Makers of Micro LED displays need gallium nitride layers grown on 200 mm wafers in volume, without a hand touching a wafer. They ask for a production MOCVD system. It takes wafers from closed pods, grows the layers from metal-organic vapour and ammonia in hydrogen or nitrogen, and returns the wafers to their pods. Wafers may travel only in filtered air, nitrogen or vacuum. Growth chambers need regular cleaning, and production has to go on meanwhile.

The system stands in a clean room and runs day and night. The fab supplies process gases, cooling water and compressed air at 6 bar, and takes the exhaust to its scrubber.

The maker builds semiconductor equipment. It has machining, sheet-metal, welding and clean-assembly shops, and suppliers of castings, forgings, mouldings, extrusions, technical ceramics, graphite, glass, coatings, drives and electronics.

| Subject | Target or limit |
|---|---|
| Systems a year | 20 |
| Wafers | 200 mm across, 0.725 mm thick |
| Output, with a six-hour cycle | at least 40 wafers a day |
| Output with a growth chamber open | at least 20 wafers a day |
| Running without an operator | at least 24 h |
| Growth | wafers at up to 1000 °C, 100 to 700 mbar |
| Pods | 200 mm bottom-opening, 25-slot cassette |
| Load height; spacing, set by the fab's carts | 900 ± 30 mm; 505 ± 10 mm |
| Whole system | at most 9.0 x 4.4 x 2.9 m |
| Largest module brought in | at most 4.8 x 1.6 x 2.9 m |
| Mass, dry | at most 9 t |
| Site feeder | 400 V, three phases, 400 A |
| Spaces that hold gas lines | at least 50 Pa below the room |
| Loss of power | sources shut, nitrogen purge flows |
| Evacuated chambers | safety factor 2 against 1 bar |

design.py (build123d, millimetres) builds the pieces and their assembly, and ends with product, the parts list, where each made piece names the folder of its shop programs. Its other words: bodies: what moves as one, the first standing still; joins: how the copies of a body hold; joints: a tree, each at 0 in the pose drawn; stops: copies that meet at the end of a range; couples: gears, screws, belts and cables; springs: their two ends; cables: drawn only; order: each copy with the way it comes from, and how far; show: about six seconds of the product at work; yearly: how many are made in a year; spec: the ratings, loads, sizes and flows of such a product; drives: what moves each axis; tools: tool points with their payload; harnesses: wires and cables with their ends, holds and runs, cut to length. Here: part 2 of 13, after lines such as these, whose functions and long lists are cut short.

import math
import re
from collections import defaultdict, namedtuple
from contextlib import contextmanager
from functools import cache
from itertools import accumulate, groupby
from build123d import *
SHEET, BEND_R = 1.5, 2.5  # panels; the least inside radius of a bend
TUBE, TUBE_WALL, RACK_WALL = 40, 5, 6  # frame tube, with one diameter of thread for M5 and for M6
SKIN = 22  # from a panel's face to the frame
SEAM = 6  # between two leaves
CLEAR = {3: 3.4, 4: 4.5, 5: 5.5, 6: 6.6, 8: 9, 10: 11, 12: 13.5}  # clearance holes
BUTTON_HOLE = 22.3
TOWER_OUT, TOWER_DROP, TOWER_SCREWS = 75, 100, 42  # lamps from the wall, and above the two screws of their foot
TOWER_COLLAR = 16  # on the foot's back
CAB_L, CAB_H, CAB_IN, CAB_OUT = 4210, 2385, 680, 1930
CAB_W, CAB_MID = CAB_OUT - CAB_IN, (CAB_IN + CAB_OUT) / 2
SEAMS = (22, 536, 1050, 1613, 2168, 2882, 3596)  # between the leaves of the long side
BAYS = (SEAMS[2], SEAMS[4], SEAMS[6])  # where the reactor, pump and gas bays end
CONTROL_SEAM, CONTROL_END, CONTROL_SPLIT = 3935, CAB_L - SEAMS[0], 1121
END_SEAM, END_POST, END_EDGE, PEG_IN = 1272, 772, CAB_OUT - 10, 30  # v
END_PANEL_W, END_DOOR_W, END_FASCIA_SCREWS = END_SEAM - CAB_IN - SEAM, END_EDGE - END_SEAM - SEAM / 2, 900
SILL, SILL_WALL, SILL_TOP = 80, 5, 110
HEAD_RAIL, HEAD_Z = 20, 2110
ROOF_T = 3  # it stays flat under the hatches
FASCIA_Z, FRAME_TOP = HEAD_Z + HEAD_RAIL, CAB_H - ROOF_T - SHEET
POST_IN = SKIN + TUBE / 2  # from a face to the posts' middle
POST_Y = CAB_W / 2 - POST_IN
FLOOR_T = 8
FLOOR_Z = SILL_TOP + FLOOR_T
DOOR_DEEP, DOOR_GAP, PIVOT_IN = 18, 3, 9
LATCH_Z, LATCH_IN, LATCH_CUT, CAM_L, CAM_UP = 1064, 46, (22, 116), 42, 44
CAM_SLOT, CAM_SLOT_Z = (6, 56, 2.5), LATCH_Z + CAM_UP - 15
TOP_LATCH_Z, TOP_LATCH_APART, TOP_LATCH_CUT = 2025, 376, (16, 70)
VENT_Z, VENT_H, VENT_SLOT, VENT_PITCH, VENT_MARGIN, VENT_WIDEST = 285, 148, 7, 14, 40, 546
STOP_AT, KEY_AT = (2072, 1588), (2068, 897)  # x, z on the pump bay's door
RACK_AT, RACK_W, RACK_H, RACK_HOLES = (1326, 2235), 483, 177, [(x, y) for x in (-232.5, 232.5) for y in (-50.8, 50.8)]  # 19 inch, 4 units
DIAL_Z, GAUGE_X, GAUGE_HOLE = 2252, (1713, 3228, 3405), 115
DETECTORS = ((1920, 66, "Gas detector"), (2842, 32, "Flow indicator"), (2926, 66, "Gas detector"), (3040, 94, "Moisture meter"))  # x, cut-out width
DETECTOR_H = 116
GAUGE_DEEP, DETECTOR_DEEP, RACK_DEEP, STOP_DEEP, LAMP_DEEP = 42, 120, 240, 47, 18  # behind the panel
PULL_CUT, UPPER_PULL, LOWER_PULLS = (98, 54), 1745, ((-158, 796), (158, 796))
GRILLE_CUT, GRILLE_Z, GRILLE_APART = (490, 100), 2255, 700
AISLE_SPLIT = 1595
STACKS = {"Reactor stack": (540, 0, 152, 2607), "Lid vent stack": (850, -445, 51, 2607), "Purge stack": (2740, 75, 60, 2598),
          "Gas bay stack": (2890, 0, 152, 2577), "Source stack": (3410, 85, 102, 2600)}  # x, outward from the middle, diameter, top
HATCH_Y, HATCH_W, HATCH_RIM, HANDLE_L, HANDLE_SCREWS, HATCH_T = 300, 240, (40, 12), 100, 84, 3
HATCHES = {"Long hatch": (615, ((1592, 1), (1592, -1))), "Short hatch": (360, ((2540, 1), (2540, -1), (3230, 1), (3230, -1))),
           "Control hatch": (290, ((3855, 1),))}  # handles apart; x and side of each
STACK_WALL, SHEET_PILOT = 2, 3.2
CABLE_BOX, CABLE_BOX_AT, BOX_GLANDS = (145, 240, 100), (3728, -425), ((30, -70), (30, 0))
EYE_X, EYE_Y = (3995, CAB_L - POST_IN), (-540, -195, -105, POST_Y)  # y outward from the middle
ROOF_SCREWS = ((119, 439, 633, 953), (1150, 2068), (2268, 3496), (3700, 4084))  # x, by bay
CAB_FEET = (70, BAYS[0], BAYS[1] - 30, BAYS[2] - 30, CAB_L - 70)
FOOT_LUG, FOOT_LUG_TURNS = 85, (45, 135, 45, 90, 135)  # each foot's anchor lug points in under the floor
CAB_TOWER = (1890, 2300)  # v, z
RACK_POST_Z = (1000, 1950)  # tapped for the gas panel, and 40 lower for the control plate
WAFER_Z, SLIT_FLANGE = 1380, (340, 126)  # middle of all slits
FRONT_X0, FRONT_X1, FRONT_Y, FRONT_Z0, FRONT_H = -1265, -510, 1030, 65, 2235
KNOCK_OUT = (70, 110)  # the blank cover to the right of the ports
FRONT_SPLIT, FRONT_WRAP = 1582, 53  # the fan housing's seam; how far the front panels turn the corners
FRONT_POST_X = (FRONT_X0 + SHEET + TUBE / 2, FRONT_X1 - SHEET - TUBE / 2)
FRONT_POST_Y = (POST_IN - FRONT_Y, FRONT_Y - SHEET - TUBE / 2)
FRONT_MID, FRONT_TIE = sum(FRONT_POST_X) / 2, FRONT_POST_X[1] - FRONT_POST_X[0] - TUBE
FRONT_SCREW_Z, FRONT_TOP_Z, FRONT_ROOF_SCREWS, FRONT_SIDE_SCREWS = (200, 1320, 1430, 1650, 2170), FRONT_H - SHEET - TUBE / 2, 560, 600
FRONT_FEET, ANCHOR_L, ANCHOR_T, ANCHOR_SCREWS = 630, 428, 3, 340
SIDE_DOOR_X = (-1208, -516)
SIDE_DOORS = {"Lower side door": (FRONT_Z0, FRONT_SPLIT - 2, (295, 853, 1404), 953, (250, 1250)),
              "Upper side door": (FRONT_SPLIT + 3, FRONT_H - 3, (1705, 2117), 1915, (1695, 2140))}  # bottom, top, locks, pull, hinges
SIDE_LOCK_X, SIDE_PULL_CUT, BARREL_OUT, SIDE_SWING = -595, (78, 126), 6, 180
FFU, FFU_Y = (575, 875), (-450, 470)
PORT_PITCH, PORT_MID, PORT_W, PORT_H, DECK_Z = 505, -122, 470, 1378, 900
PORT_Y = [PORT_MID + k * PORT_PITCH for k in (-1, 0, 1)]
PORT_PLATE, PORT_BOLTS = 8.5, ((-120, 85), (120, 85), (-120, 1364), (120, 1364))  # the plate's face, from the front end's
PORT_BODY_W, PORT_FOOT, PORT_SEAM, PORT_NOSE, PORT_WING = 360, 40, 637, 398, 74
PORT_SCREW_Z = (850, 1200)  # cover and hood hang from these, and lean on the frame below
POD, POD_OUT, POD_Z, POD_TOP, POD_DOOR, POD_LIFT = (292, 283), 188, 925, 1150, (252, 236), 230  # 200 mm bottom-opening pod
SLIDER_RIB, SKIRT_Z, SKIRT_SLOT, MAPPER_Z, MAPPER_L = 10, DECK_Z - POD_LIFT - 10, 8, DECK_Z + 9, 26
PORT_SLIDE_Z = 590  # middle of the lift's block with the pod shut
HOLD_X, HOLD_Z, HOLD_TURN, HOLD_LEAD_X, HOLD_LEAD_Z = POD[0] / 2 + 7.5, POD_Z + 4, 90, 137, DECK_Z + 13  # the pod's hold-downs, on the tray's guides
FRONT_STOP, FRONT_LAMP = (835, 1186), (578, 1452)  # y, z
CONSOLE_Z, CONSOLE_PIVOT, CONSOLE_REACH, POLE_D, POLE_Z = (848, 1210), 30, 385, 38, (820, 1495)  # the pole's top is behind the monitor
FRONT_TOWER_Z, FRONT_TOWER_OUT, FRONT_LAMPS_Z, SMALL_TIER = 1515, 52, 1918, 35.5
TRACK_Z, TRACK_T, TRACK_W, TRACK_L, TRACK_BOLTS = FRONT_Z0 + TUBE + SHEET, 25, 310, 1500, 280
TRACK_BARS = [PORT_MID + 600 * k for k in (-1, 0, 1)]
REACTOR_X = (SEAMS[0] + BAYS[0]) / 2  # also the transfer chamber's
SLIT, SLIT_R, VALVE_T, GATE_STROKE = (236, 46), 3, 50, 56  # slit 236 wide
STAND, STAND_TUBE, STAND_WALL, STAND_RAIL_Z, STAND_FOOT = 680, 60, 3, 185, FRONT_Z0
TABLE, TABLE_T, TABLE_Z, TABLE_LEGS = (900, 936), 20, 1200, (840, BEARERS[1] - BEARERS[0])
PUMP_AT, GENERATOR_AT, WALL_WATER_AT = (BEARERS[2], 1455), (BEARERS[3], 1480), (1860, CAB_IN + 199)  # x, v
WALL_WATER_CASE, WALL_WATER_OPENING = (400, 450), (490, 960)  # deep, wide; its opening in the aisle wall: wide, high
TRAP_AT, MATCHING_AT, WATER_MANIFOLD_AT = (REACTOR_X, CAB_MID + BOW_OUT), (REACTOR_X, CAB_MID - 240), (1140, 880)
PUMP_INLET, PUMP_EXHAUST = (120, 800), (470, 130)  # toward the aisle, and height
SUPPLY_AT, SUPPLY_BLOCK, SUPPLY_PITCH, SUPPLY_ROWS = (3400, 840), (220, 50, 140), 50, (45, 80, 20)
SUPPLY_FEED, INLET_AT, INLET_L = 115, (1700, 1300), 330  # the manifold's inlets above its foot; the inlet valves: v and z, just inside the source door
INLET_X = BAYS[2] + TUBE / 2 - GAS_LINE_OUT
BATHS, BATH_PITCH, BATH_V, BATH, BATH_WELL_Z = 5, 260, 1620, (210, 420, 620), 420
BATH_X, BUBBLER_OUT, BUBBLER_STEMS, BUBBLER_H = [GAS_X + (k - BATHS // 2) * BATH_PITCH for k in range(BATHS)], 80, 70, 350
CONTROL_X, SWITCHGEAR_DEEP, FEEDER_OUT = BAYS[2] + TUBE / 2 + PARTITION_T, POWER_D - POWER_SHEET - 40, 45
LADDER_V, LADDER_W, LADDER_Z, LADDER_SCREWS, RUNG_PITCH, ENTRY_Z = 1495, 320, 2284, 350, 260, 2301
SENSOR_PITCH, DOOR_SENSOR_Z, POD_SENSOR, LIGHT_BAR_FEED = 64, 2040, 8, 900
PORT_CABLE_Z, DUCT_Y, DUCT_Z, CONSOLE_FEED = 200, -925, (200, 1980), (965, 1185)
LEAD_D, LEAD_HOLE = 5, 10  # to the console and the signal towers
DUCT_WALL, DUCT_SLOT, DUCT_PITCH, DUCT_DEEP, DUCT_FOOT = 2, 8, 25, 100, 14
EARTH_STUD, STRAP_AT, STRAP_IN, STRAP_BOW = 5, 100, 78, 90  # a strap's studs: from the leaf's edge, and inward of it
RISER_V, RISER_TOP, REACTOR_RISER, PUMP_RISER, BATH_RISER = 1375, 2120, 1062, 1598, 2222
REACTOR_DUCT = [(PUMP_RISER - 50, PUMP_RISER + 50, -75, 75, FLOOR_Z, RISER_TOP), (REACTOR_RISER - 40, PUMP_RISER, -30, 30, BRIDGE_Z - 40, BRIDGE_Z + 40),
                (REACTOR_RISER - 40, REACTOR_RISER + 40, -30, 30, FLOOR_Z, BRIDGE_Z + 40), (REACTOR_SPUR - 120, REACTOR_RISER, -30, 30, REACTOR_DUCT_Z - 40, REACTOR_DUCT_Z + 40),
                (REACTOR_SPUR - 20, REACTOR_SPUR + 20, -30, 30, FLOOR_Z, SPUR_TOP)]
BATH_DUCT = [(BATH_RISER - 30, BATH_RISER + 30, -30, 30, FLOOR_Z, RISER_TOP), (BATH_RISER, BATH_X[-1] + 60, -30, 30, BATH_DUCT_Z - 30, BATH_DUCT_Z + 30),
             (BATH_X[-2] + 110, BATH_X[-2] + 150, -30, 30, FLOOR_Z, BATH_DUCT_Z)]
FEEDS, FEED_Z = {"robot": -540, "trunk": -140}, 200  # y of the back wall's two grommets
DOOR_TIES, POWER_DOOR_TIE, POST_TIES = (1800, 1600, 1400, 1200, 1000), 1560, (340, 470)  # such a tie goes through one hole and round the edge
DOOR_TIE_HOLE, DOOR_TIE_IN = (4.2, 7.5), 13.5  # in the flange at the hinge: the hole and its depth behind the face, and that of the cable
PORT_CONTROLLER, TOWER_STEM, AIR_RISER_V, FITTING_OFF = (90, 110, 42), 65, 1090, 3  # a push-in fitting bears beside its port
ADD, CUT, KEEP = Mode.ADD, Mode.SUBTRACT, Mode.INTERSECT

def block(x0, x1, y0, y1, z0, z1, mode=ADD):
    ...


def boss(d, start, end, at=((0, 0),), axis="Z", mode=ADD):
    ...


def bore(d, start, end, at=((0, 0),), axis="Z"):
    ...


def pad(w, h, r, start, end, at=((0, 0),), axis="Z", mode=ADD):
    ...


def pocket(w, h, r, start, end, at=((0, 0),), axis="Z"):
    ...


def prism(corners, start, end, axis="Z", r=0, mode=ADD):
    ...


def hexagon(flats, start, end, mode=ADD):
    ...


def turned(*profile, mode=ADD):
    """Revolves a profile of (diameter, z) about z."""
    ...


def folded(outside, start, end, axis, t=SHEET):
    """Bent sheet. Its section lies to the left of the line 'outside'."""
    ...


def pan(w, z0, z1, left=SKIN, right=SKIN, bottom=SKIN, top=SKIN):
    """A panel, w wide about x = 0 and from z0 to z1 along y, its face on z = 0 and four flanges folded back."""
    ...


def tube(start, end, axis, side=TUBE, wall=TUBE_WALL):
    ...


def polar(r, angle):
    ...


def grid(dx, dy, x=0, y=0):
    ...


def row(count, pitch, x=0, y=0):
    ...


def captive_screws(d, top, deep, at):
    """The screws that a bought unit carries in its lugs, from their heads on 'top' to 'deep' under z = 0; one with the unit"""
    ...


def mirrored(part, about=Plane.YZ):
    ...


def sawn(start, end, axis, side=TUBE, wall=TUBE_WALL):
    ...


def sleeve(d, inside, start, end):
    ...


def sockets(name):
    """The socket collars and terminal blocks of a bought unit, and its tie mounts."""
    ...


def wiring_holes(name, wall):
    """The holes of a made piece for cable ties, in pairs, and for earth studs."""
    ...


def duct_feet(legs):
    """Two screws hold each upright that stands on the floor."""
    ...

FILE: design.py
@cache
def make_tower_foot():
    """Wall foot of a signal tower: the wall lies on x = 0, the lamps stand on z = 0."""
    with BuildPart() as foot:
        boss(70, -22, 0, [(TOWER_OUT, 0)])
        boss(25, -TOWER_DROP - 15, -22, [(TOWER_OUT, 0)])
        boss(22, 4, TOWER_OUT, [(0, -TOWER_DROP)], "X")
        pad(60, 40, 8, 0, 4, [(0, -TOWER_DROP)], "X")
        bore(54, -7, 0, [(TOWER_OUT, 0)])
        bore(21, -TOWER_DROP - 12, 0, [(TOWER_OUT, 0)])
        bore(18, 4, TOWER_OUT, [(0, -TOWER_DROP)], "X")
        boss(TOWER_COLLAR, -TOWER_STEM, 0, [(0, -TOWER_DROP)], "X")  # it carries the socket through the panel
        boss(4.2, -5.5, 0, grid(TOWER_SCREWS, 0, 0, -TOWER_DROP), "X")  # its two tapping screws; one with the unit
        boss(8, 4, 7, grid(TOWER_SCREWS, 0, 0, -TOWER_DROP), "X")
        sockets("Tower foot")
    return foot.part


def panel_catches(w, h, deep):
    """The case of a snap-in unit for a cut-out of w x h, with a spring catch on each side."""
    block(0.2 - w / 2, w / 2 - 0.2, 0.2 - h / 2, h / 2 - 0.2, -deep, 0)
    for s in (-1, 1):
        block(s * (w / 2 - 3), s * w / 2, -7, 7, -14, 0, CUT)
        catch = [(w / 2 - 1.4, -14), (w / 2 - 0.2, -14), (w / 2 - 0.2, -6), (w / 2 + 0.6, -SHEET), (w / 2 - 0.05, -SHEET), (w / 2 - 0.05, -0.5), (w / 2 - 1.4, -0.5)]
        prism([(s * x, z) for x, z in catch], -6, 6, "Y")


def round_catches(d, deep):
    """The case of a snap-in unit for a round hole, with a spring catch on each side."""
    boss(d - 0.4, -deep, 0)
    pocket(8, 10, 0, -14, 0, grid(d + 1, 0))
    with BuildPart(mode=Mode.PRIVATE) as catches:
        turned((d - 2.8, -14), (d - 0.4, -14), (d - 0.4, -6), (d + 1.2, -SHEET), (d - 0.1, -SHEET), (d - 0.1, -0.5), (d - 2.8, -0.5))
        pad(2 * d, 8, 0, -14, 0, mode=KEEP)
    add(catches.part)


def flush_pull(w, h):
    with BuildPart() as pull:
        panel_catches(w, h, 18)
        pad(w + 10, h + 10, 4, 0, 2.5)
        pocket(w - 24, h - 20, 5, -15, 2.5)
    return pull.part


# ---------------------------------------------------------------- pieces: cabinet frame (x as in the machine)
def leaf_holes(a, b):
    """x of the pivots, pegs and screws that lie between a and b."""
    edges = (*SEAMS, CONTROL_END)
    inset = SEAM / 2 + PIVOT_IN
    return [x for p, q in zip(edges, edges[1:]) for x in (p + inset, q - inset) if a < x < b]


END_HOLES = (CAB_IN + SEAM / 2 + PEG_IN, END_SEAM - SEAM / 2 - PEG_IN, END_EDGE - PIVOT_IN)  # v


def sill(a, b):
    """A length of the long sill, its outer face to -y; tapped through both walls, so that it serves either side."""
    with BuildPart() as length:
        tube(a, b, "X", SILL, SILL_WALL)
        for end, inward in ((0, 1), (CAB_L, -1)):  # mitres
            if end in (a, b):
                prism([(end, -SILL / 2), (end + inward * SILL, SILL / 2), (end, SILL / 2)], -SILL, SILL, mode=CUT)
        bore(5, -SILL, SILL, [(x, PIVOT_IN - SILL / 2) for x in leaf_holes(a, b)])
        bore(12, -SILL, SILL, [(x, 0) for x in CAB_FEET if a < x < b])
    return length.part


@cache
def make_front_sill():
    return sill(0, BAYS[1])


@cache
def make_rear_sill():
    return sill(BAYS[1], CAB_L)


@cache
def make_end_sill():
    with BuildPart() as length:
        tube(-CAB_W / 2, CAB_W / 2, "Y", SILL, SILL_WALL)
        for s in (-1, 1):
            prism([(-SILL / 2, s * CAB_W / 2), (SILL / 2, s * CAB_W / 2), (SILL / 2, s * (CAB_W / 2 - SILL))], -SILL, SILL, mode=CUT)
        bore(5, -SILL, SILL, [(PIVOT_IN - SILL / 2, v - CAB_MID) for v in END_HOLES])
    return length.part


@cache
def make_floor_bearer():
    return sawn(SILL - CAB_W / 2, CAB_W / 2 - SILL, "Y", SILL, SILL_WALL)


def unit_places():
    """What stands on a cabinet's floor, with its (x, v)."""
    return [("Particle trap", TRAP_AT), ("Matching unit", MATCHING_AT), ("Process pump", PUMP_AT), ("Induction generator", GENERATOR_AT),
            ("Wall water unit", WALL_WATER_AT), *(("Source bath", (x, BATH_V)) for x in BATH_X)]


def foot_places():
    """x and v of a cabinet's feet, and the way that each one's lug points."""
    feet = list(zip(CAB_FEET, FOOT_LUG_TURNS))
    return [(x, CAB_OUT - SILL / 2, -turn) for x, turn in feet] + [(x, CAB_IN + SILL / 2, turn) for x, turn in feet[:3] + feet[4:]]


@cache
def make_cabinet_floor():
    """Tapped for the units' screws, and open where the fab's lines come up; +y is outward."""
    anchors = [(x + i, v + j - CAB_MID) if name == "Particle trap" else (x + j, v - i - CAB_MID) for name, (x, v) in unit_places() for i, j in UNIT_LUGS[name]]
    with BuildPart() as floor:
        pad(CAB_L - 130, CAB_W - 130, 5, 0, FLOOR_T, [(CAB_L / 2, 0)])
        bore(8, 0, FLOOR_T, anchors + shifted(duct_feet(REACTOR_DUCT + BATH_DUCT), [(0, RISER_V - CAB_MID)]))
        pocket(STAND_TUBE + 12, STAND_TUBE + 12, 8, 0, FLOOR_T, grid(*TABLE_LEGS[::-1], REACTOR_X))
        pocket(60, 94, 8, 0, FLOOR_T, [(WATER_MANIFOLD_AT[0] - 70, WATER_MANIFOLD_AT[1] - CAB_MID)])
        bore(32, 0, FLOOR_T, [(SUPPLY_AT[0], SUPPLY_AT[1] - CAB_MID)])
        bore(20, 0, FLOOR_T, [(INLET_X, INLET_AT[0] + v - CAB_MID) for v in SUPPLY_X.values()])
        pocket(80, 100, 20, 0, FLOOR_T, [(CONTROL_X + DUCT_DEEP / 2, 0)])  # the feeder
        bore(70, 0, FLOOR_T, [(PUMP_AT[0] + 100, PUMP_AT[1] - PUMP_EXHAUST[0] - CAB_MID)])
        bore(32, 0, FLOOR_T, [shifted([polar(FOOT_LUG, turn)], [(x, v - CAB_MID)])[0] for x, v, turn in foot_places()])  # for the anchors' drill and socket
        wiring_holes("Cabinet floor", FLOOR_T)
    return floor.part


@cache
def make_cabinet_post():
    with BuildPart() as post:
        tube(SILL_TOP, FRAME_TOP - TUBE, "Z")
        pocket(*CAM_SLOT, -TUBE, TUBE, [(0, CAM_SLOT_Z)], "X")  # a lift-off panel's cam swings up into it
        bore(5, -TUBE, TUBE, grid(0, SENSOR_PITCH, 0, DOOR_SENSOR_Z), "Y")  # for a door's interlock switch
    return post.part


@cache
def make_door_mullion():
    with BuildPart() as mullion:
        tube(SILL_TOP, FASCIA_Z, "Z")
        bore(5, -TUBE, TUBE, grid(0, SENSOR_PITCH, 0, DOOR_SENSOR_Z), "Y")  # for the doors' interlock switch
    return mullion.part


@cache
def make_service_mullion():
    """It comes out with one screw, which opens the reactor bay's whole width for the graphite."""
    with BuildPart() as mullion:
        tube(SILL_TOP, FASCIA_Z, "Z")
        pocket(*CAM_SLOT, -TUBE, TUBE, [(0, CAM_SLOT_Z)], "X")
        bore(5, -TUBE, TUBE, grid(0, SENSOR_PITCH, 0, DOOR_SENSOR_Z), "Y")
        for d, side in ((CLEAR[6], 1), (12, -1)):  # the screw's head passes the inner wall
            bore(d, 0, side * TUBE, [(0, HEAD_Z + HEAD_RAIL / 2)], "Y")
    return mullion.part


@cache
def make_mullion_spigot():
    side = TUBE - 2 * TUBE_WALL - 0.6
    with BuildPart() as spigot:
        pad(side, side, 4, 0, 10)
        bore(10, 0, 10)  # for a plug weld
    return spigot.part


@cache
def make_eye_boss():
    return sleeve(25, 12, -TUBE - 4, 0)


@cache
def make_rack_post():
    with BuildPart() as post:
        tube(SILL_TOP, FRAME_TOP - TUBE, "Z", wall=RACK_WALL)
        bore(6, -TUBE, TUBE, [(0, z) for z in RACK_POST_Z], "Y")
        bore(6, -TUBE, TUBE, [(0, z - TUBE) for z in RACK_POST_Z], "X")
    return post.part


@cache
def make_top_rail():
    with BuildPart() as rail:
        tube(SKIN, CAB_L - SKIN, "X")
        bore(5, 0, TUBE, [(x, 0) for bay in ROOF_SCREWS for x in bay])
        bore(25.2, -TUBE, TUBE, [(x, 0) for x in EYE_X])
    return rail.part


@cache
def make_top_tie():
    with BuildPart() as tie:
        tube(TUBE / 2 - POST_Y, POST_Y - TUBE / 2, "Y")
        bore(5, -TUBE, 0, grid(0, LADDER_SCREWS, 0, LADDER_V - CAB_MID))
    return tie.part


@cache
def make_lifting_bar():
    with BuildPart() as bar:
        block(-TUBE / 2, TUBE / 2, TUBE / 2 - POST_Y, POST_Y - TUBE / 2, -TUBE / 2, TUBE / 2)
        bore(12, -TUBE, TUBE, [(0, y) for y in EYE_Y[:-1]])
    return bar.part


def head_rail(end, leads=(), mullions=()):
    """The bar over the doors; y = 0 is the cabinet's face."""
    with BuildPart() as rail:
        block(SKIN, end, SKIN - HEAD_RAIL, SKIN, -HEAD_RAIL / 2, HEAD_RAIL / 2)
        bore(5, -HEAD_RAIL, HEAD_RAIL, [(x, PIVOT_IN) for x in leaf_holes(0, end)])
        bore(7, 0, SKIN, leads, "Y")
        bore(6, 0, SKIN, mullions, "Y")
    return rail.part


@cache
def make_head_rail():
    return head_rail(BAYS[2], [(LIGHT_BAR_FEED, 0)], [(SEAMS[1], 0)])


@cache
def make_aisle_head_rail():
    return head_rail(BAYS[0])


@cache
def make_end_head_rail():
    with BuildPart() as rail:
        block(SKIN - HEAD_RAIL, SKIN, -CAB_W / 2, CAB_W / 2, -HEAD_RAIL / 2, HEAD_RAIL / 2)
        bore(5, -HEAD_RAIL, HEAD_RAIL, [(PIVOT_IN, v - CAB_MID) for v in END_HOLES] + grid(0, END_FASCIA_SCREWS, 12))
    return rail.part


# ---------------------------------------------------------------- pieces: cabinet doors and panels (face on z = 0, y is the height)
def span(k):
    """Width and middle of the k-th leaf of the long side."""
    return SEAMS[k + 1] - SEAMS[k] - SEAM, (SEAMS[k] + SEAMS[k + 1]) / 2


def air_inlet(w):
    count = int(min(w - 2 * VENT_MARGIN, VENT_WIDEST) // VENT_PITCH)
    pocket(VENT_SLOT, VENT_H, 0, -SHEET, 0, [((k - (count - 1) / 2) * VENT_PITCH, VENT_Z) for k in range(count)])


def latch_x(w):
    return w / 2 + SEAM / 2 - LATCH_IN


def door(w, holes=()):
    """A door that is pivoted on its left; its right flange shuts on the post."""
    with BuildPart() as leaf:
        pan(w, SILL_TOP + DOOR_GAP, HEAD_Z - DOOR_GAP, DOOR_DEEP, SKIN, DOOR_DEEP, DOOR_DEEP)
        air_inlet(w)
        pocket(*LATCH_CUT, 0, -SHEET, 0, [(latch_x(w), LATCH_Z)])
        bore(6.3, SILL_TOP, HEAD_Z, [(PIVOT_IN - w / 2, -PIVOT_IN)], "Y")
        bore(EARTH_STUD, SILL_TOP, SILL_TOP + SKIN, [(PIVOT_IN + STRAP_AT - w / 2, -PIVOT_IN)], "Y")  # a flush stud for the earth strap
        bore(DOOR_TIE_HOLE[0], -w / 2, SHEET - w / 2, [(z, -DOOR_TIE_HOLE[1]) for z in DOOR_TIES if holes], "X")
        for d, at in holes:
            bore(d, -SHEET, 0, [at])
    return leaf.part


def lift_off_panel(w, top_latches=False, peg_in=PIVOT_IN):
    """It stands on two pegs in the sill, and two cams lock it to the posts."""
    with BuildPart() as leaf:
        pan(w, SILL_TOP, HEAD_Z - 2 * DOOR_GAP)
        air_inlet(w)
        pocket(*LATCH_CUT, 0, -SHEET, 0, grid(2 * latch_x(w), 0, 0, LATCH_Z))
        bore(CLEAR[5], SILL_TOP, SILL_TOP + SHEET, grid(w - 2 * peg_in, 0, 0, -PIVOT_IN), "Y")
        bore(EARTH_STUD, SILL_TOP, SILL_TOP + SHEET, grid(w - 2 * STRAP_AT, 0, 0, -PIVOT_IN), "Y")  # a flush stud for the earth strap, at the end that suits
        if top_latches:
            pocket(*TOP_LATCH_CUT, 0, -SHEET, 0, grid(TOP_LATCH_APART, 0, 0, TOP_LATCH_Z))
    return leaf.part


@cache
def make_reactor_door_left():
    return door(span(0)[0])


@cache
def make_reactor_door_right():
    return mirrored(make_reactor_door_left())


@cache
def make_reactor_panel():
    return lift_off_panel(span(1)[0])


@cache
def make_pump_panel():
    return lift_off_panel(span(2)[0], top_latches=True)


@cache
def make_pump_door_left():
    w, middle = span(3)
    return door(w, [(BUTTON_HOLE, (middle - x, z)) for x, z in (STOP_AT, KEY_AT)])


@cache
def make_pump_door_right():
    return mirrored(make_pump_door_left())


@cache
def make_gas_door_left():
    return door(span(4)[0])


@cache
def make_gas_door_right():
    return mirrored(make_gas_door_left())


@cache
def make_end_door_left():
    return door(END_DOOR_W)


@cache
def make_end_door_right():
    return mirrored(make_end_door_left())


@cache
def make_end_panel():
    return lift_off_panel(END_PANEL_W, top_latches=True, peg_in=PEG_IN)


def wall_panel(w, z0, z1, top_hole=CLEAR[5]):
    """A fixed panel, screwed through its bottom and top flanges."""
    pan(w, z0, z1)
    holes = grid(w - 2 * PIVOT_IN, 0, 0, -PIVOT_IN)
    bore(CLEAR[5], z0, z0 + SHEET, holes, "Y")
    if top_hole:
        bore(top_hole, z1 - SHEET, z1, holes, "Y")


def between(a, b):
    """Width and middle of a panel from seam a to seam b."""
    return b - a - SEAM, (a + b) / 2


@cache
def make_slit_wall():
    with BuildPart() as wall:
        w, middle = between(SEAMS[0], BAYS[0])
        wall_panel(w, SILL_TOP, AISLE_SPLIT, SHEET_PILOT)
        pocket(SLIT_FLANGE[0] + 4, SLIT_FLANGE[1] + 4, 3, -SHEET, 0, [(0, WAFER_Z)])
    return wall.part


@cache
def make_reactor_wall():
    with BuildPart() as wall:
        wall_panel(between(SEAMS[0], BAYS[0])[0], AISLE_SPLIT, HEAD_Z)
    return wall.part


CONTROL_PANELS = {"Control pull panel": between(BAYS[2], CONTROL_SEAM), "Control corner panel": between(CONTROL_SEAM, CONTROL_END)}


@cache
def make_control_lower_panel():
    w, middle = between(BAYS[2], CONTROL_END)
    with BuildPart() as panel:
        wall_panel(w, SILL_TOP, CONTROL_SPLIT, top_hole=None)
        pocket(*PULL_CUT, 0, -SHEET, 0, LOWER_PULLS)
        bore(CLEAR[6], -SHEET, 0, grid(50, 55, 45 - w / 2, SILL_TOP + 55))  # for the transport bracket
        pilots = [(s * (x - middle), -12) for _, x in CONTROL_PANELS.values() for s in (-1, 1)]
        bore(SHEET_PILOT, CONTROL_SPLIT - SHEET, CONTROL_SPLIT, pilots, "Y")
    return panel.part


def hung_panel(w, middle, z0):
    """A panel whose top flange is clamped between roof and top rail; it is holed for either side of the cabinet."""
    pan(w, z0, CAB_H - ROOF_T, top=SKIN + TUBE)
    for d, places in ((CLEAR[5], [x for bay in ROOF_SCREWS for x in bay]), (CLEAR[12], EYE_X)):
        offsets = {s * (x - middle) for x in places if abs(x - middle) < w / 2 for s in (-1, 1)}
        bore(d, FRAME_TOP, CAB_H, [(x, -POST_IN) for x in sorted(offsets)], "Y")


def control_upper_panel(name, pulls=()):
    with BuildPart() as panel:
        hung_panel(*CONTROL_PANELS[name], CONTROL_SPLIT)
        bore(CLEAR[4], CONTROL_SPLIT, CONTROL_SPLIT + SHEET, [(0, -12)], "Y")
        pocket(*PULL_CUT, 0, -SHEET, 0, pulls)
    return panel.part


@cache
def make_control_pull_panel():
    return control_upper_panel("Control pull panel", [(0, UPPER_PULL)])


@cache
def make_control_corner_panel():
    return control_upper_panel("Control corner panel")


@cache
def make_reactor_fascia():
    with BuildPart() as fascia:
        hung_panel(*span(0), FASCIA_Z)
    return fascia.part


@cache
def make_pump_fascia_near():
    w, middle = between(*BAYS[:2])
    with BuildPart() as fascia:
        hung_panel(w, middle, FASCIA_Z)
        instrument_holes(w, middle)
        pocket(RACK_W - 38, RACK_H - 6, 0, -SHEET, 0, [(RACK_AT[0] - middle, RACK_AT[1])])
        bore(SHEET_PILOT, -SHEET, 0, [(RACK_AT[0] - middle + x, RACK_AT[1] + y) for x, y in RACK_HOLES])
    return fascia.part


@cache
def make_pump_fascia_far():
    return mirrored(make_pump_fascia_near())


def instrument_holes(w, middle):
    bore(GAUGE_HOLE, -SHEET, 0, [(x - middle, DIAL_Z) for x in GAUGE_X if abs(x - middle) < w / 2])
    for x, wide, _ in DETECTORS:
        if abs(x - middle) < w / 2:
            pocket(wide, DETECTOR_H, 0, -SHEET, 0, [(x - middle, DIAL_Z)])


@cache
def make_gas_fascia_near():
    with BuildPart() as fascia:
        hung_panel(*between(*BAYS[1:]), FASCIA_Z)
        instrument_holes(*between(*BAYS[1:]))
    return fascia.part


@cache
def make_gas_fascia_far():
    return mirrored(make_gas_fascia_near())


AISLE_WALLS = {"Pump wall": (between(*BAYS[:2]), [(0, GRILLE_Z)]), "Gas wall": (between(*BAYS[1:]), grid(GRILLE_APART, 0, 0, GRILLE_Z)),
               "Control wall": (between(BAYS[2], CONTROL_END), [])}


def aisle_wall(name):
    (w, middle), grilles = AISLE_WALLS[name]
    with BuildPart() as wall:
        hung_panel(w, middle, SILL_TOP)
        bore(CLEAR[5], SILL_TOP, SILL_TOP + SHEET, grid(w - 2 * PIVOT_IN, 0, 0, -PIVOT_IN), "Y")
        pocket(*GRILLE_CUT, 0, -SHEET, 0, grilles)
    return wall.part


@cache
def make_pump_wall_far():
    (_, middle), _ = AISLE_WALLS["Pump wall"]
    (w, high), x = WALL_WATER_OPENING, WALL_WATER_AT[0] - middle
    with BuildPart() as wall:
        add(aisle_wall("Pump wall"))
        pocket(w, 2 * high, 5, -2 * SKIN, 0, [(x, FLOOR_Z)])  # for the wall water unit
    return wall.part


@cache
def make_pump_wall_near():
    return mirrored(make_pump_wall_far())


@cache
def make_gas_wall():
    return aisle_wall("Gas wall")


@cache
def make_control_wall():
    return aisle_wall("Control wall")


@cache
def make_aisle_fascia():
    with BuildPart() as fascia:
        hung_panel(*between(SEAMS[0], BAYS[0]), FASCIA_Z)
    return fascia.part


@cache
def make_rear_wall():
    with BuildPart() as wall:
        pan(END_PANEL_W, SILL_TOP, HEAD_Z)
        bore(CLEAR[5], SILL_TOP, HEAD_Z, grid(END_PANEL_W - 2 * PEG_IN, 0, 0, -PIVOT_IN), "Y")
    return wall.part


def tower_holes(at):
    bore(SHEET_PILOT, -SHEET, 0, [p for middle in at for p in grid(TOWER_SCREWS, 0, *middle)])
    bore(TOWER_COLLAR + 1, -SHEET, 0, at)


def end_fascia(towers=()):
    with BuildPart() as fascia:
        pan(CAB_W, FASCIA_Z, CAB_H - ROOF_T)
        bore(CLEAR[5], FASCIA_Z, FASCIA_Z + SHEET, grid(END_FASCIA_SCREWS, 0, 0, -12), "Y")
        tower_holes(towers)
    return fascia.part


@cache
def make_front_fascia():
    return end_fascia()


@cache
def make_rear_fascia():
    return end_fascia(grid(2 * (CAB_TOWER[0] - CAB_MID), 0, 0, CAB_TOWER[1]))


@cache
def make_pivot_screw():
    with BuildPart() as screw:
        turned((0, -8), (5, -8), (5, 0), (6, 0), (6, 5), (10, 5), (10, 9.5), (0, 9.5))
        hexagon(3, 7, 9.5, CUT)
    return screw.part


@cache
def make_pivot_washer():
    return sleeve(12, 6.2, 0, DOOR_GAP)


@cache
def make_panel_peg():
    with BuildPart() as peg:
        boss(5, -10, 0)
        hexagon(2.5, -3, 0, CUT)
    return peg.part


@cache
def make_swing_handle():
    with BuildPart() as handle:
        panel_catches(*LATCH_CUT, 16)
        pad(32, 134, 12, 0, 9)
        pad(20, 104, 6, 9, 15, [(0, -6)])  # the lever, folded in
        boss(24, 9, 17, [(0, CAM_UP)])
        bore(10.1, -16, 4, [(0, CAM_UP)])
    return handle.part


def cam(length, behind=SKIN + TUBE):
    """Spindle and tongue of a latch: the tongue points to +x and bears behind the post, or in its slot."""
    with BuildPart() as tongue:
        boss(10, -behind - 4, 4)
        pad(length + 10, 20, 6, -behind - 4, -behind, [(length / 2 - 5, 0)])
    return tongue.part


@cache
def make_latch_cam():
    return cam(CAM_L)


@cache
def make_panel_cam():
    return cam(CAM_L, POST_IN - 3)


@cache
def make_finger_pull():
    with BuildPart() as pull:
        panel_catches(*TOP_LATCH_CUT, 16)
        pad(24, 80, 5, 0, 3)
        pocket(8, 56, 3, -10, 3)
    return pull.part


@cache
def make_key_plate():
    with BuildPart() as plate:
        pad(90, 130, 4, 0, 3)
        bore(BUTTON_HOLE, 0, 3, [(10, 0)])
    return plate.part


@cache
def make_key_switch():
    with BuildPart() as switch:
        turned((0, -LAMP_DEEP), (22, -LAMP_DEEP), (22, 0), (30, 0), (28, 10), (0, 10))
        block(-1, 1, -5, 5, 2, 10, CUT)
        pocket(4, 10, 0, -16, -11, grid(24, 0))  # flats for the terminals
        sockets("Key switch")
    return switch.part


@cache
def make_light_bar():
    with BuildPart() as bar:
        pad(BAYS[0] - SKIN, HEAD_RAIL, 0, HEAD_RAIL - SKIN, 1)
    return bar.part

@cache
def make_gas_monitor():
    with BuildPart() as monitor:
        block(20 - RACK_W / 2, RACK_W / 2 - 20, 4 - RACK_H / 2, RACK_H / 2 - 4, -RACK_DEEP, 0)
        pad(RACK_W, RACK_H, 6, 0, 3)
        pad(RACK_W - 70, RACK_H - 10, 4, 3, 14)
        pocket(40, 24, 2, 11, 14, [(-20 + 48 * i, -57 + 38 * j) for i in range(5) for j in range(4)])  # one window a channel
        pocket(70, 50, 3, 11, 14, grid(0, 76, -105))
        for s in (-1, 1):  # bow handles
            pad(120, 44, 8, s * 212, s * 222, [(0, 23)], "X")
            pocket(100, 32, 3, s * 212, s * 222, [(0, 19)], "X")
        boss(4.2, -6.5, 0, RACK_HOLES)  # its four tapping screws; one with the unit
        boss(8, 3, 6, RACK_HOLES)
        sockets("Gas monitor")
    return monitor.part


@cache
def make_extraction_gauge():
    with BuildPart() as gauge:
        round_catches(GAUGE_HOLE, GAUGE_DEEP)
        turned((0, 0), (130, 0), (126, 14), (106, 14), (104, 9), (0, 9))
        sockets("Extraction gauge")
    return gauge.part


def panel_instrument(w):
    with BuildPart() as instrument:
        panel_catches(w, DETECTOR_H, DETECTOR_DEEP)
        pad(w + 10, DETECTOR_H + 10, 3, 0, 6)
        pocket(w - 10, 44, 2, 5, 6, [(0, 26)])  # display
        boss(9, 6, 7.5, grid(w / 2, 22, 0, -30))  # keys
        sockets("Gas detector")
    return instrument.part


@cache
def make_gas_detector():
    return panel_instrument(DETECTORS[0][1])


@cache
def make_flow_indicator():
    return panel_instrument(DETECTORS[1][1])


@cache
def make_moisture_meter():
    return panel_instrument(DETECTORS[3][1])


@cache
def make_flush_pull():
    return flush_pull(*PULL_CUT)


@cache
def make_vent_grille():
    with BuildPart() as grille:
        panel_catches(*GRILLE_CUT, 16)
        pad(GRILLE_CUT[0] + 14, GRILLE_CUT[1] + 14, 4, 0, 4)
        pocket(GRILLE_CUT[0] - 30, 8, 0, -16, 4, [(0, 14 * k - 35) for k in range(6)])
    return grille.part


# ---------------------------------------------------------------- pieces: cabinet roof (x as in the machine, +y outward)
ROOF_ENDS = (0, *BAYS, CAB_L)


def hatch_size(name):
    return HATCHES[name][0] + HANDLE_L + 40, HATCH_W


def roof(k):
    a, b = ROOF_ENDS[k : k + 2]
    with BuildPart() as sheet:
        block(a + 0.5, b - 0.5, -CAB_W / 2, CAB_W / 2, -ROOF_T, 0)
        bore(CLEAR[5], -ROOF_T, 0, [p for x in ROOF_SCREWS[k] for p in grid(0, 2 * POST_Y, x)])
        bore(CLEAR[12], -ROOF_T, 0, [(x, y) for x in EYE_X for y in EYE_Y if a < x < b])
        for x, y, d, _ in STACKS.values():
            if a < x < b:
                bore(d - 2 * STACK_WALL, -ROOF_T, 0, [(x, y)])
        for name, (apart, places) in HATCHES.items():
            opening = [size - 2 * rim for size, rim in zip(hatch_size(name), HATCH_RIM)]
            middles = [(x, side * HATCH_Y) for x, side in places if a < x < b]
            pocket(*opening, 5, -ROOF_T, 0, middles)
            bore(4, -ROOF_T, 0, shifted(grid(apart + HANDLE_SCREWS, 0), middles))
        if a < CABLE_BOX_AT[0] < b:
            pocket(CABLE_BOX[0] - 30, CABLE_BOX[1] - 30, 5, -ROOF_T, 0, [CABLE_BOX_AT])
    return sheet.part


def other_roof(k):
    with BuildPart() as sheet:
        mirror(roof(k), Plane.XZ)
    return sheet.part


@cache
def make_reactor_roof_far():
    return roof(0)


@cache
def make_reactor_roof_near():
    return other_roof(0)


@cache
def make_pump_roof():
    return roof(1)


@cache
def make_gas_roof_far():
    return roof(2)


@cache
def make_gas_roof_near():
    return other_roof(2)


@cache
def make_control_roof_far():
    return roof(3)


@cache
def make_control_roof_near():
    return other_roof(3)


def hatch(name):
    """The outer screw of each handle goes on into the roof, and holds and earths the hatch."""
    apart = HATCHES[name][0]
    with BuildPart() as plate:
        pad(*hatch_size(name), 8, 0, HATCH_T)
        bore(CLEAR[4], 0, HATCH_T, grid(apart + HANDLE_SCREWS, 0))
        bore(4, 0, HATCH_T, grid(apart - HANDLE_SCREWS, 0))
    return plate.part


@cache
def make_long_hatch():
    return hatch("Long hatch")


@cache
def make_short_hatch():
    return hatch("Short hatch")


@cache
def make_control_hatch():
    return hatch("Control hatch")


@cache
def make_hatch_handle():
    with BuildPart() as handle:
        pad(HANDLE_L, 72, 10, -12, 12, axis="Y")
        pocket(HANDLE_L - 32, 56, 6, -12, 12, axis="Y")
        block(-HANDLE_L, HANDLE_L, -12, 12, -36, 0, CUT)
        bore(9, 12, 36, grid(HANDLE_SCREWS, 0))
        captive_screws(4, 12, HATCH_T + ROOF_T + 2, grid(HANDLE_SCREWS, 0))
    return handle.part


def stack(name):
    _, _, d, top = STACKS[name]
    return sleeve(d, d - 2 * STACK_WALL, 0, top - CAB_H)


@cache
def make_reactor_stack():
    return stack("Reactor stack")


@cache
def make_lid_vent_stack():
    return stack("Lid vent stack")


@cache
def make_purge_stack():
    return stack("Purge stack")


@cache
def make_gas_bay_stack():
    return stack("Gas bay stack")


@cache
def make_source_stack():
    return stack("Source stack")


@cache
def make_stack_flange():
    d = STACKS["Reactor stack"][2]
    return sleeve(d + 40, d + 0.4, 0, 3)


@cache
def make_cable_box():
    w, deep, high = CABLE_BOX
    with BuildPart() as box:
        pan(w, -deep / 2, deep / 2, high, high, high, high)
        bore(32, -SHEET, 0, BOX_GLANDS)
    return box.part


@cache
def make_cable_grommet():
    with BuildPart() as grommet:
        turned((20, -4), (36, -4), (36, -SHEET), (32, -SHEET), (32, 0), (42, 0), (42, 4), (30, 18), (20, 18))
    return grommet.part


@cache
def make_console_grommet():
    """Its sleeve grips the lead, and keeps it from kinking as the console swings."""
    with BuildPart() as grommet:
        turned((LEAD_D, -5), (9, -5), (13, -SHEET), (LEAD_HOLE, -SHEET), (LEAD_HOLE, 0), (16, 0), (16, 2), (10, 3), (8, 10), (LEAD_D, 10))
    return grommet.part


# ---------------------------------------------------------------- pieces: front end
@cache
def make_front_end_post():
    with BuildPart() as post:
        tube(FRONT_Z0, FRONT_H - SHEET, "Z")
        brackets = [z + k for z in (*CONSOLE_Z, FRONT_TOWER_Z) for k in (-32, 32)]
        bore(5, -TUBE, TUBE, [(0, z) for z in (*FRONT_SCREW_Z, *brackets)], "X")
        bore(LEAD_HOLE, -TUBE, TUBE, [(0, FRONT_TOWER_Z)], "X")
        wiring_holes("Front end post", TUBE_WALL)
    return post.part


FRONT_RAIL_ENDS = (FRONT_POST_Y[0] + TUBE / 2, FRONT_POST_Y[1] - TUBE / 2)


@cache
def make_front_end_rail():
    return sawn(*FRONT_RAIL_ENDS, "Y")


@cache
def make_front_end_tie():
    with BuildPart() as tie:
        tube(-FRONT_TIE / 2, FRONT_TIE / 2, "X")
        bore(5, 0, TUBE, grid(FRONT_ROOF_SCREWS, 0))
        bore(5, 0, TUBE, grid(FRONT_SIDE_SCREWS, 0), "Y")
        wiring_holes("Front end tie", TUBE_WALL)
    return tie.part


@cache
def make_port_rail():
    with BuildPart() as rail:
        tube(*FRONT_RAIL_ENDS, "Y", wall=RACK_WALL)
        bore(6, -TUBE, 0, [(y + x, 0) for y in PORT_Y for x, _ in PORT_BOLTS[:2]], "X")
    return rail.part


@cache
def make_port_strut():
    with BuildPart() as strut:
        tube(PORT_BOLTS[0][1] + TUBE / 2, PORT_BOLTS[2][1] - TUBE / 2, "Z")
        bore(5, -TUBE, 0, [(0, PORT_SEAM)], "X")
    return strut.part


@cache
def make_base_bar():
    with BuildPart() as bar:
        pad(TUBE, TUBE, 0, -FRONT_TIE / 2, FRONT_TIE / 2, axis="X")
        bore(12, -TUBE, TUBE, grid(FRONT_FEET, 0))
        bore(8, -TUBE, TUBE, grid(TRACK_BOLTS, 0))
        bore(8, -TUBE, TUBE, grid(ANCHOR_SCREWS, 0), "Y")
    return bar.part


def front_deck(x0=FRONT_POST_X[0]):
    y0, y1 = FRONT_POST_Y
    block(x0, FRONT_POST_X[1], y0 + TUBE / 2 + 2, y1 - TUBE / 2 - 2, 0, SHEET)


@cache
def make_perforated_floor():
    with BuildPart() as floor:
        front_deck(FRONT_POST_X[0] + TUBE / 2 + 1)
        pocket(140, 12, 0, 0, SHEET, [(FRONT_MID - 245, y) for y, _ in row(45, 40)])
        pocket(80, 20, 0, 0, SHEET, [(FRONT_MID + 285, y) for y, _ in row(45, 40)])  # shorter, to leave a smooth lane for the track's cables
        bore(CLEAR[8], 0, SHEET, [p for y in TRACK_BARS for p in grid(TRACK_BOLTS, 0, FRONT_MID, y)])
        wiring_holes("Perforated floor", SHEET)
    return floor.part


@cache
def make_filter_deck():
    with BuildPart() as deck:
        front_deck()
        pocket(FFU[0] - 40, FFU[1] - 40, 5, 0, SHEET, [(FRONT_MID, y) for y in FFU_Y])
        wiring_holes("Filter deck", SHEET)
    return deck.part


@cache
def make_fan_filter_unit():
    with BuildPart() as unit:
        pad(*FFU, 0, 0, 285)
        boss(272, 285, 300)
        bore(232, 200, 300)
        boss(92, 200, 270)  # the impeller's hub
        for d in range(24, 232, 20):  # finger guard
            turned((d - 4, 296), (d, 296), (d, 299), (d - 4, 299))
        for size in ((250, 4), (4, 250)):
            pad(*size, 0, 294, 298)
        pocket(FFU[0] - 40, FFU[1] - 40, 0, 0, 10)
        sockets("Fan filter unit")
    return unit.part


def front_panel(z0, z1, y0=None, y1=None, holes=(), leads=(), strut=None, air_slot=None, knock_out=None):
    """A front panel; an edge that isn't given turns the corner."""
    back = FRONT_X0 + FRONT_WRAP
    left = [(back, FRONT_Y), (FRONT_X0, FRONT_Y)] if y1 is None else [(FRONT_X0, y1)]
    right = [(FRONT_X0, -FRONT_Y), (back, -FRONT_Y)] if y0 is None else [(FRONT_X0, y0)]
    with BuildPart() as panel:
        folded(left + right, z0, z1, "Z")
        brackets = [(FRONT_POST_Y[1], z + k) for z in (*CONSOLE_Z, FRONT_TOWER_Z) for k in (-32, 32) if y1 is None and z0 < z < z1]
        bore(CLEAR[5], FRONT_X0, FRONT_X0 + SHEET, front_screws(z0, z1, y0, y1, strut) + brackets, "X")
        bore(BUTTON_HOLE, FRONT_X0, FRONT_X0 + SHEET, holes, "X")
        bore(LEAD_HOLE, FRONT_X0, FRONT_X0 + SHEET, leads, "X")
        if air_slot:
            pocket(10, 70, 3, FRONT_X0, FRONT_X0 + SHEET, [air_slot], "X")
        if knock_out:  # a blank cover on two tabs
            w, high = KNOCK_OUT
            pocket(w, high, 6, FRONT_X0, FRONT_X0 + SHEET, [knock_out], "X")
            pad(w - 4, high - 4, 4, FRONT_X0, FRONT_X0 + SHEET, [knock_out], "X")
            pad(4, high + 2, 0, FRONT_X0, FRONT_X0 + SHEET, [knock_out], "X")
    return panel.part


def front_screws(z0, z1, y0=None, y1=None, strut=None, **_):
    posts = [y for y, edge in zip(FRONT_POST_Y, (y0, y1)) if edge is None]
    return [(y, z) for y in posts for z in FRONT_SCREW_Z if z0 < z < z1] + ([(strut, PORT_SEAM)] if strut else [])


STRUT_Y = [PORT_MID + (k - 1.5) * PORT_PITCH for k in range(4)]
FRONT_PANELS = {
    "Front upper panel": dict(z0=FRONT_SPLIT + 1, z1=FRONT_H),
    "Front band": dict(z0=PORT_H + 4, z1=FRONT_SPLIT - 1, holes=[FRONT_LAMP], leads=[(FRONT_POST_Y[1], FRONT_TOWER_Z)]),
    "Front left panel": dict(z0=FRONT_Z0, z1=PORT_H + 2, y0=PORT_Y[2] + PORT_W / 2 + 3, strut=STRUT_Y[3], holes=[FRONT_STOP], leads=[CONSOLE_FEED],
                             air_slot=(945, 185)),
    "Front right panel": dict(z0=FRONT_Z0, z1=PORT_H + 2, y1=PORT_Y[0] - PORT_W / 2 - 3, strut=STRUT_Y[0], knock_out=(-975, 720)),
}


@cache
def make_front_upper_panel():
    return front_panel(**FRONT_PANELS["Front upper panel"])


@cache
def make_front_band():
    return front_panel(**FRONT_PANELS["Front band"])


@cache
def make_front_left_panel():
    return front_panel(**FRONT_PANELS["Front left panel"])


@cache
def make_front_right_panel():
    return front_panel(**FRONT_PANELS["Front right panel"])


BACK_SCREWS = [(y, z) for y in FRONT_POST_Y for z in FRONT_SCREW_Z[::2]]


@cache
def make_front_end_back_wall():
    with BuildPart() as wall:
        block(SKIN - FRONT_Y, FRONT_Y - SHEET, FRONT_Z0, FRONT_H - SHEET, -SHEET, 0)
        pocket(*SLIT, SLIT_R, -SHEET, 0, [(0, WAFER_Z)])
        pocket(10, 200, 0, -SHEET, 0, [(25 * k, 2050) for k in range(-30, 31)])  # the fans' intake
        bore(CLEAR[5], -SHEET, 0, BACK_SCREWS)
        pocket(50, 24, 10, -SHEET, 0, [(DUCT_Y, z) for z in DUCT_Z])
        bore(32, -SHEET, 0, [(y, FEED_Z) for y in FEEDS.values()])
    return wall.part


@cache
def make_cable_duct():
    with BuildPart() as duct:
        folded([(50, 0), (50, 60), (-50, 60), (-50, 0)], FRONT_Z0, 2075, "Y")
    return duct.part


@cache
def make_front_end_side_wall():
    with BuildPart() as wall:
        block(FRONT_X0 + FRONT_WRAP + 2, FRONT_X1, FRONT_Z0, FRONT_H - SHEET, 0, SHEET)
        bore(CLEAR[5], 0, SHEET, grid(FRONT_SIDE_SCREWS, 0, FRONT_MID, FRONT_TOP_Z))
        bore(CLEAR[8], 0, SHEET, grid(ANCHOR_SCREWS, 0, FRONT_MID, FRONT_Z0 + TUBE / 2))
    return wall.part


FRONT_ROOF_HOLES = [p for y in FRONT_POST_Y for p in grid(FRONT_ROOF_SCREWS, 0, FRONT_MID, y)]


@cache
def make_front_end_roof():
    with BuildPart() as sheet:
        pad(FRONT_X1 - FRONT_X0 - 2, 2 * FRONT_Y - 4, 2, -SHEET, 0, [(FRONT_MID + 1, 0)])
        bore(CLEAR[5], -SHEET, 0, FRONT_ROOF_HOLES)
    return sheet.part


@cache
def make_anchor_angle():
    with BuildPart() as angle:
        folded([(100, 0), (0, 0), (0, 55)][::-1], -ANCHOR_L / 2, ANCHOR_L / 2, "X", ANCHOR_T)
        bore(CLEAR[8], 0, 3, grid(ANCHOR_SCREWS, 0, 0, FRONT_Z0 + TUBE / 2))
        pocket(12, 24, 5, 0, 3, [(80 * k, 36) for k in range(-2, 3)])
        bore(14, 0, 3, grid(ANCHOR_SCREWS, 0, 0, 36), "Y")
    return angle.part


SIDE_DOOR_W, SIDE_DOOR_MID = SIDE_DOOR_X[1] - SIDE_DOOR_X[0], sum(SIDE_DOOR_X) / 2


def side_door(name):
    z0, z1, locks, pull, _ = SIDE_DOORS[name]
    with BuildPart() as leaf:
        pan(SIDE_DOOR_W, z0, z1, 12, SKIN, DOOR_DEEP, DOOR_DEEP)
        bore(BUTTON_HOLE, -SHEET, 0, [(SIDE_LOCK_X - SIDE_DOOR_MID, z) for z in locks])
        pocket(*SIDE_PULL_CUT, 0, -SHEET, 0, [(SIDE_LOCK_X - SIDE_DOOR_MID, pull)])
        bore(EARTH_STUD, z0, z0 + SHEET, [(STRAP_AT - SIDE_DOOR_W / 2, -PIVOT_IN)], "Y")  # a flush stud for the earth strap
    return leaf.part


@cache
def make_lower_side_door():
    return side_door("Lower side door")


@cache
def make_upper_side_door():
    return side_door("Upper side door")


@cache
def make_door_pull():
    return flush_pull(*SIDE_PULL_CUT)


@cache
def make_hinge_pin_half():
    with BuildPart() as half:
        boss(10, -25, 0, axis="Y")
        boss(6, 0, 16, axis="Y")
        block(-16, 0, -25, 0, -BARREL_OUT, -3)
        block(-2, 0, -25, 0, -BARREL_OUT, -5, CUT)
    return half.part


@cache
def make_hinge_socket_half():
    with BuildPart() as half:
        boss(10, 0, 25, axis="Y")
        block(0, 16, 0, 25, -BARREL_OUT, -3)
        block(0, 2, 0, 25, -BARREL_OUT, -5, CUT)
        bore(6.1, 0, 18, axis="Y")
    return half.part


@cache
def make_door_lock():
    with BuildPart() as lock:
        round_catches(BUTTON_HOLE, 18)
        turned((0, 0), (28, 0), (26, 5), (0, 5))
        bore(10.1, -18, 5)
    return lock.part


@cache
def make_door_lock_cam():
    return cam(58)


# ---------------------------------------------------------------- pieces: load port (z out from the front end's face, y is the height)
def slide_body(w, high, stroke, table, holes, d):
    """The body of a ball-screw slide, along y from the middle of its table at the start of the stroke."""
    y0, y1 = -table / 2, stroke + table / 2
    block(-w / 2, w / 2, y0 - 20, y1 + 20, 0, high - 4)
    block(-w / 2, w / 2, y0, y1, high - 9, high, CUT)
    block(8 - w / 2, w / 2 - 8, y0, y1, 8, high, CUT)
    boss(high / 3, y0, y1, [(0, 0.55 * high)], "Y")
    bore(d, 0, 8, holes)


def slide_table(w, high, table, holes, d):
    with BuildPart() as slider:
        block(8.05 - w / 2, w / 2 - 8.05, -table / 2, table / 2, 8.05, high)
        block(-w / 2, w / 2, -table / 2, table / 2, high - 8.95, high)
        bore(high / 3 + 0.1, -table, table, [(0, 0.55 * high)], "Y")
        bore(d, high - 2 * d - 1, high, holes)
    return slider.part


POD_SLIDE_HOLES, POD_TABLE_HOLES, POD_SLIDE_H = ((0, -10), (0, POD_LIFT + 10)), ((-11, -20), (11, 20)), 26
SLIDER_OUT = PORT_PLATE + POD_SLIDE_H
TRAY_SCREWS, DECK_SCREWS, KEY_DRIVE_SCREWS = grid(240, 0, 0, DECK_Z + 9), grid(328, 0, 0, DECK_Z - 20), grid(50, 0)
HOLD_SCREWS, HOLD_LEAD = grid(0, 56), [(HOLD_LEAD_X, PORT_PLATE + 8), (HOLD_LEAD_X, POD_OUT - 38), (HOLD_X, POD_OUT)]


@cache
def make_pod_lift_actuator():
    with BuildPart() as body:
        slide_body(50, POD_SLIDE_H, POD_LIFT, 60, POD_SLIDE_HOLES, 5)
        pad(*PORT_CONTROLLER[:2], 0, 0, PORT_CONTROLLER[2], [(0, -50 - PORT_CONTROLLER[1] / 2)])  # motor, brake, encoder and controller
        sockets("Pod lift actuator")
    return body.part


@cache
def make_pod_lift_table():
    return slide_table(50, POD_SLIDE_H, 60, POD_TABLE_HOLES, 4)


@cache
def make_port_plate():
    half = PORT_W / 2 - SHEET
    with BuildPart() as plate:
        block(-half, half, PORT_FOOT + 5, PORT_H, -SHEET, PORT_PLATE)
        pocket(250, 210, 10, -SHEET, PORT_PLATE, [(0, POD_Z + 105)])  # the robot's window
        bore(CLEAR[6], -SHEET, PORT_PLATE, PORT_BOLTS)
        bore(CLEAR[8], -SHEET, PORT_PLATE, DECK_SCREWS)
        bore(20, -SHEET, PORT_PLATE, [(0, PORT_CABLE_Z)])
        bore(CLEAR[5], -SHEET, PORT_PLATE, [(x, y + PORT_SLIDE_Z) for x, y in POD_SLIDE_HOLES])
        for s in (-1, 1):
            bore(4, s * (half - 12), s * half, [(z, PORT_PLATE - 5) for z in PORT_SCREW_Z], "X")
        wiring_holes("Port plate", PORT_PLATE + SHEET)
    return plate.part


@cache
def make_port_slider():
    """It shuts the window, and rises with the pod's shell until its own opening stands before the cassette."""
    with BuildPart() as slider:
        half = [(50, PORT_SLIDE_Z - 30), (145, PORT_SLIDE_Z + 60), (145, 1146)]
        prism(half + [(-x, y) for x, y in reversed(half)], -SLIDER_RIB, 5, r=6)
        pocket(256, 600, 12, -SLIDER_RIB, 0, [(0, PORT_SLIDE_Z + 370)])  # it leaves a rib along each edge
        pocket(56, 200, 0, -SLIDER_RIB, 0, [(0, PORT_SLIDE_Z)])  # for the lift
        pocket(250, 200, 10, 0, 5, [(0, POD_Z + 100 - POD_LIFT)])
        bore(CLEAR[4], 0, 5, [(x, y + PORT_SLIDE_Z) for x, y in POD_TABLE_HOLES])
        bore(CLEAR[6], -SLIDER_RIB, 5, [*TRAY_SCREWS, (0, MAPPER_Z), *grid(2 * HOLD_LEAD_X, 0, 0, HOLD_LEAD_Z)])
        wiring_holes("Port slider", SLIDER_RIB + 5)
    return slider.part
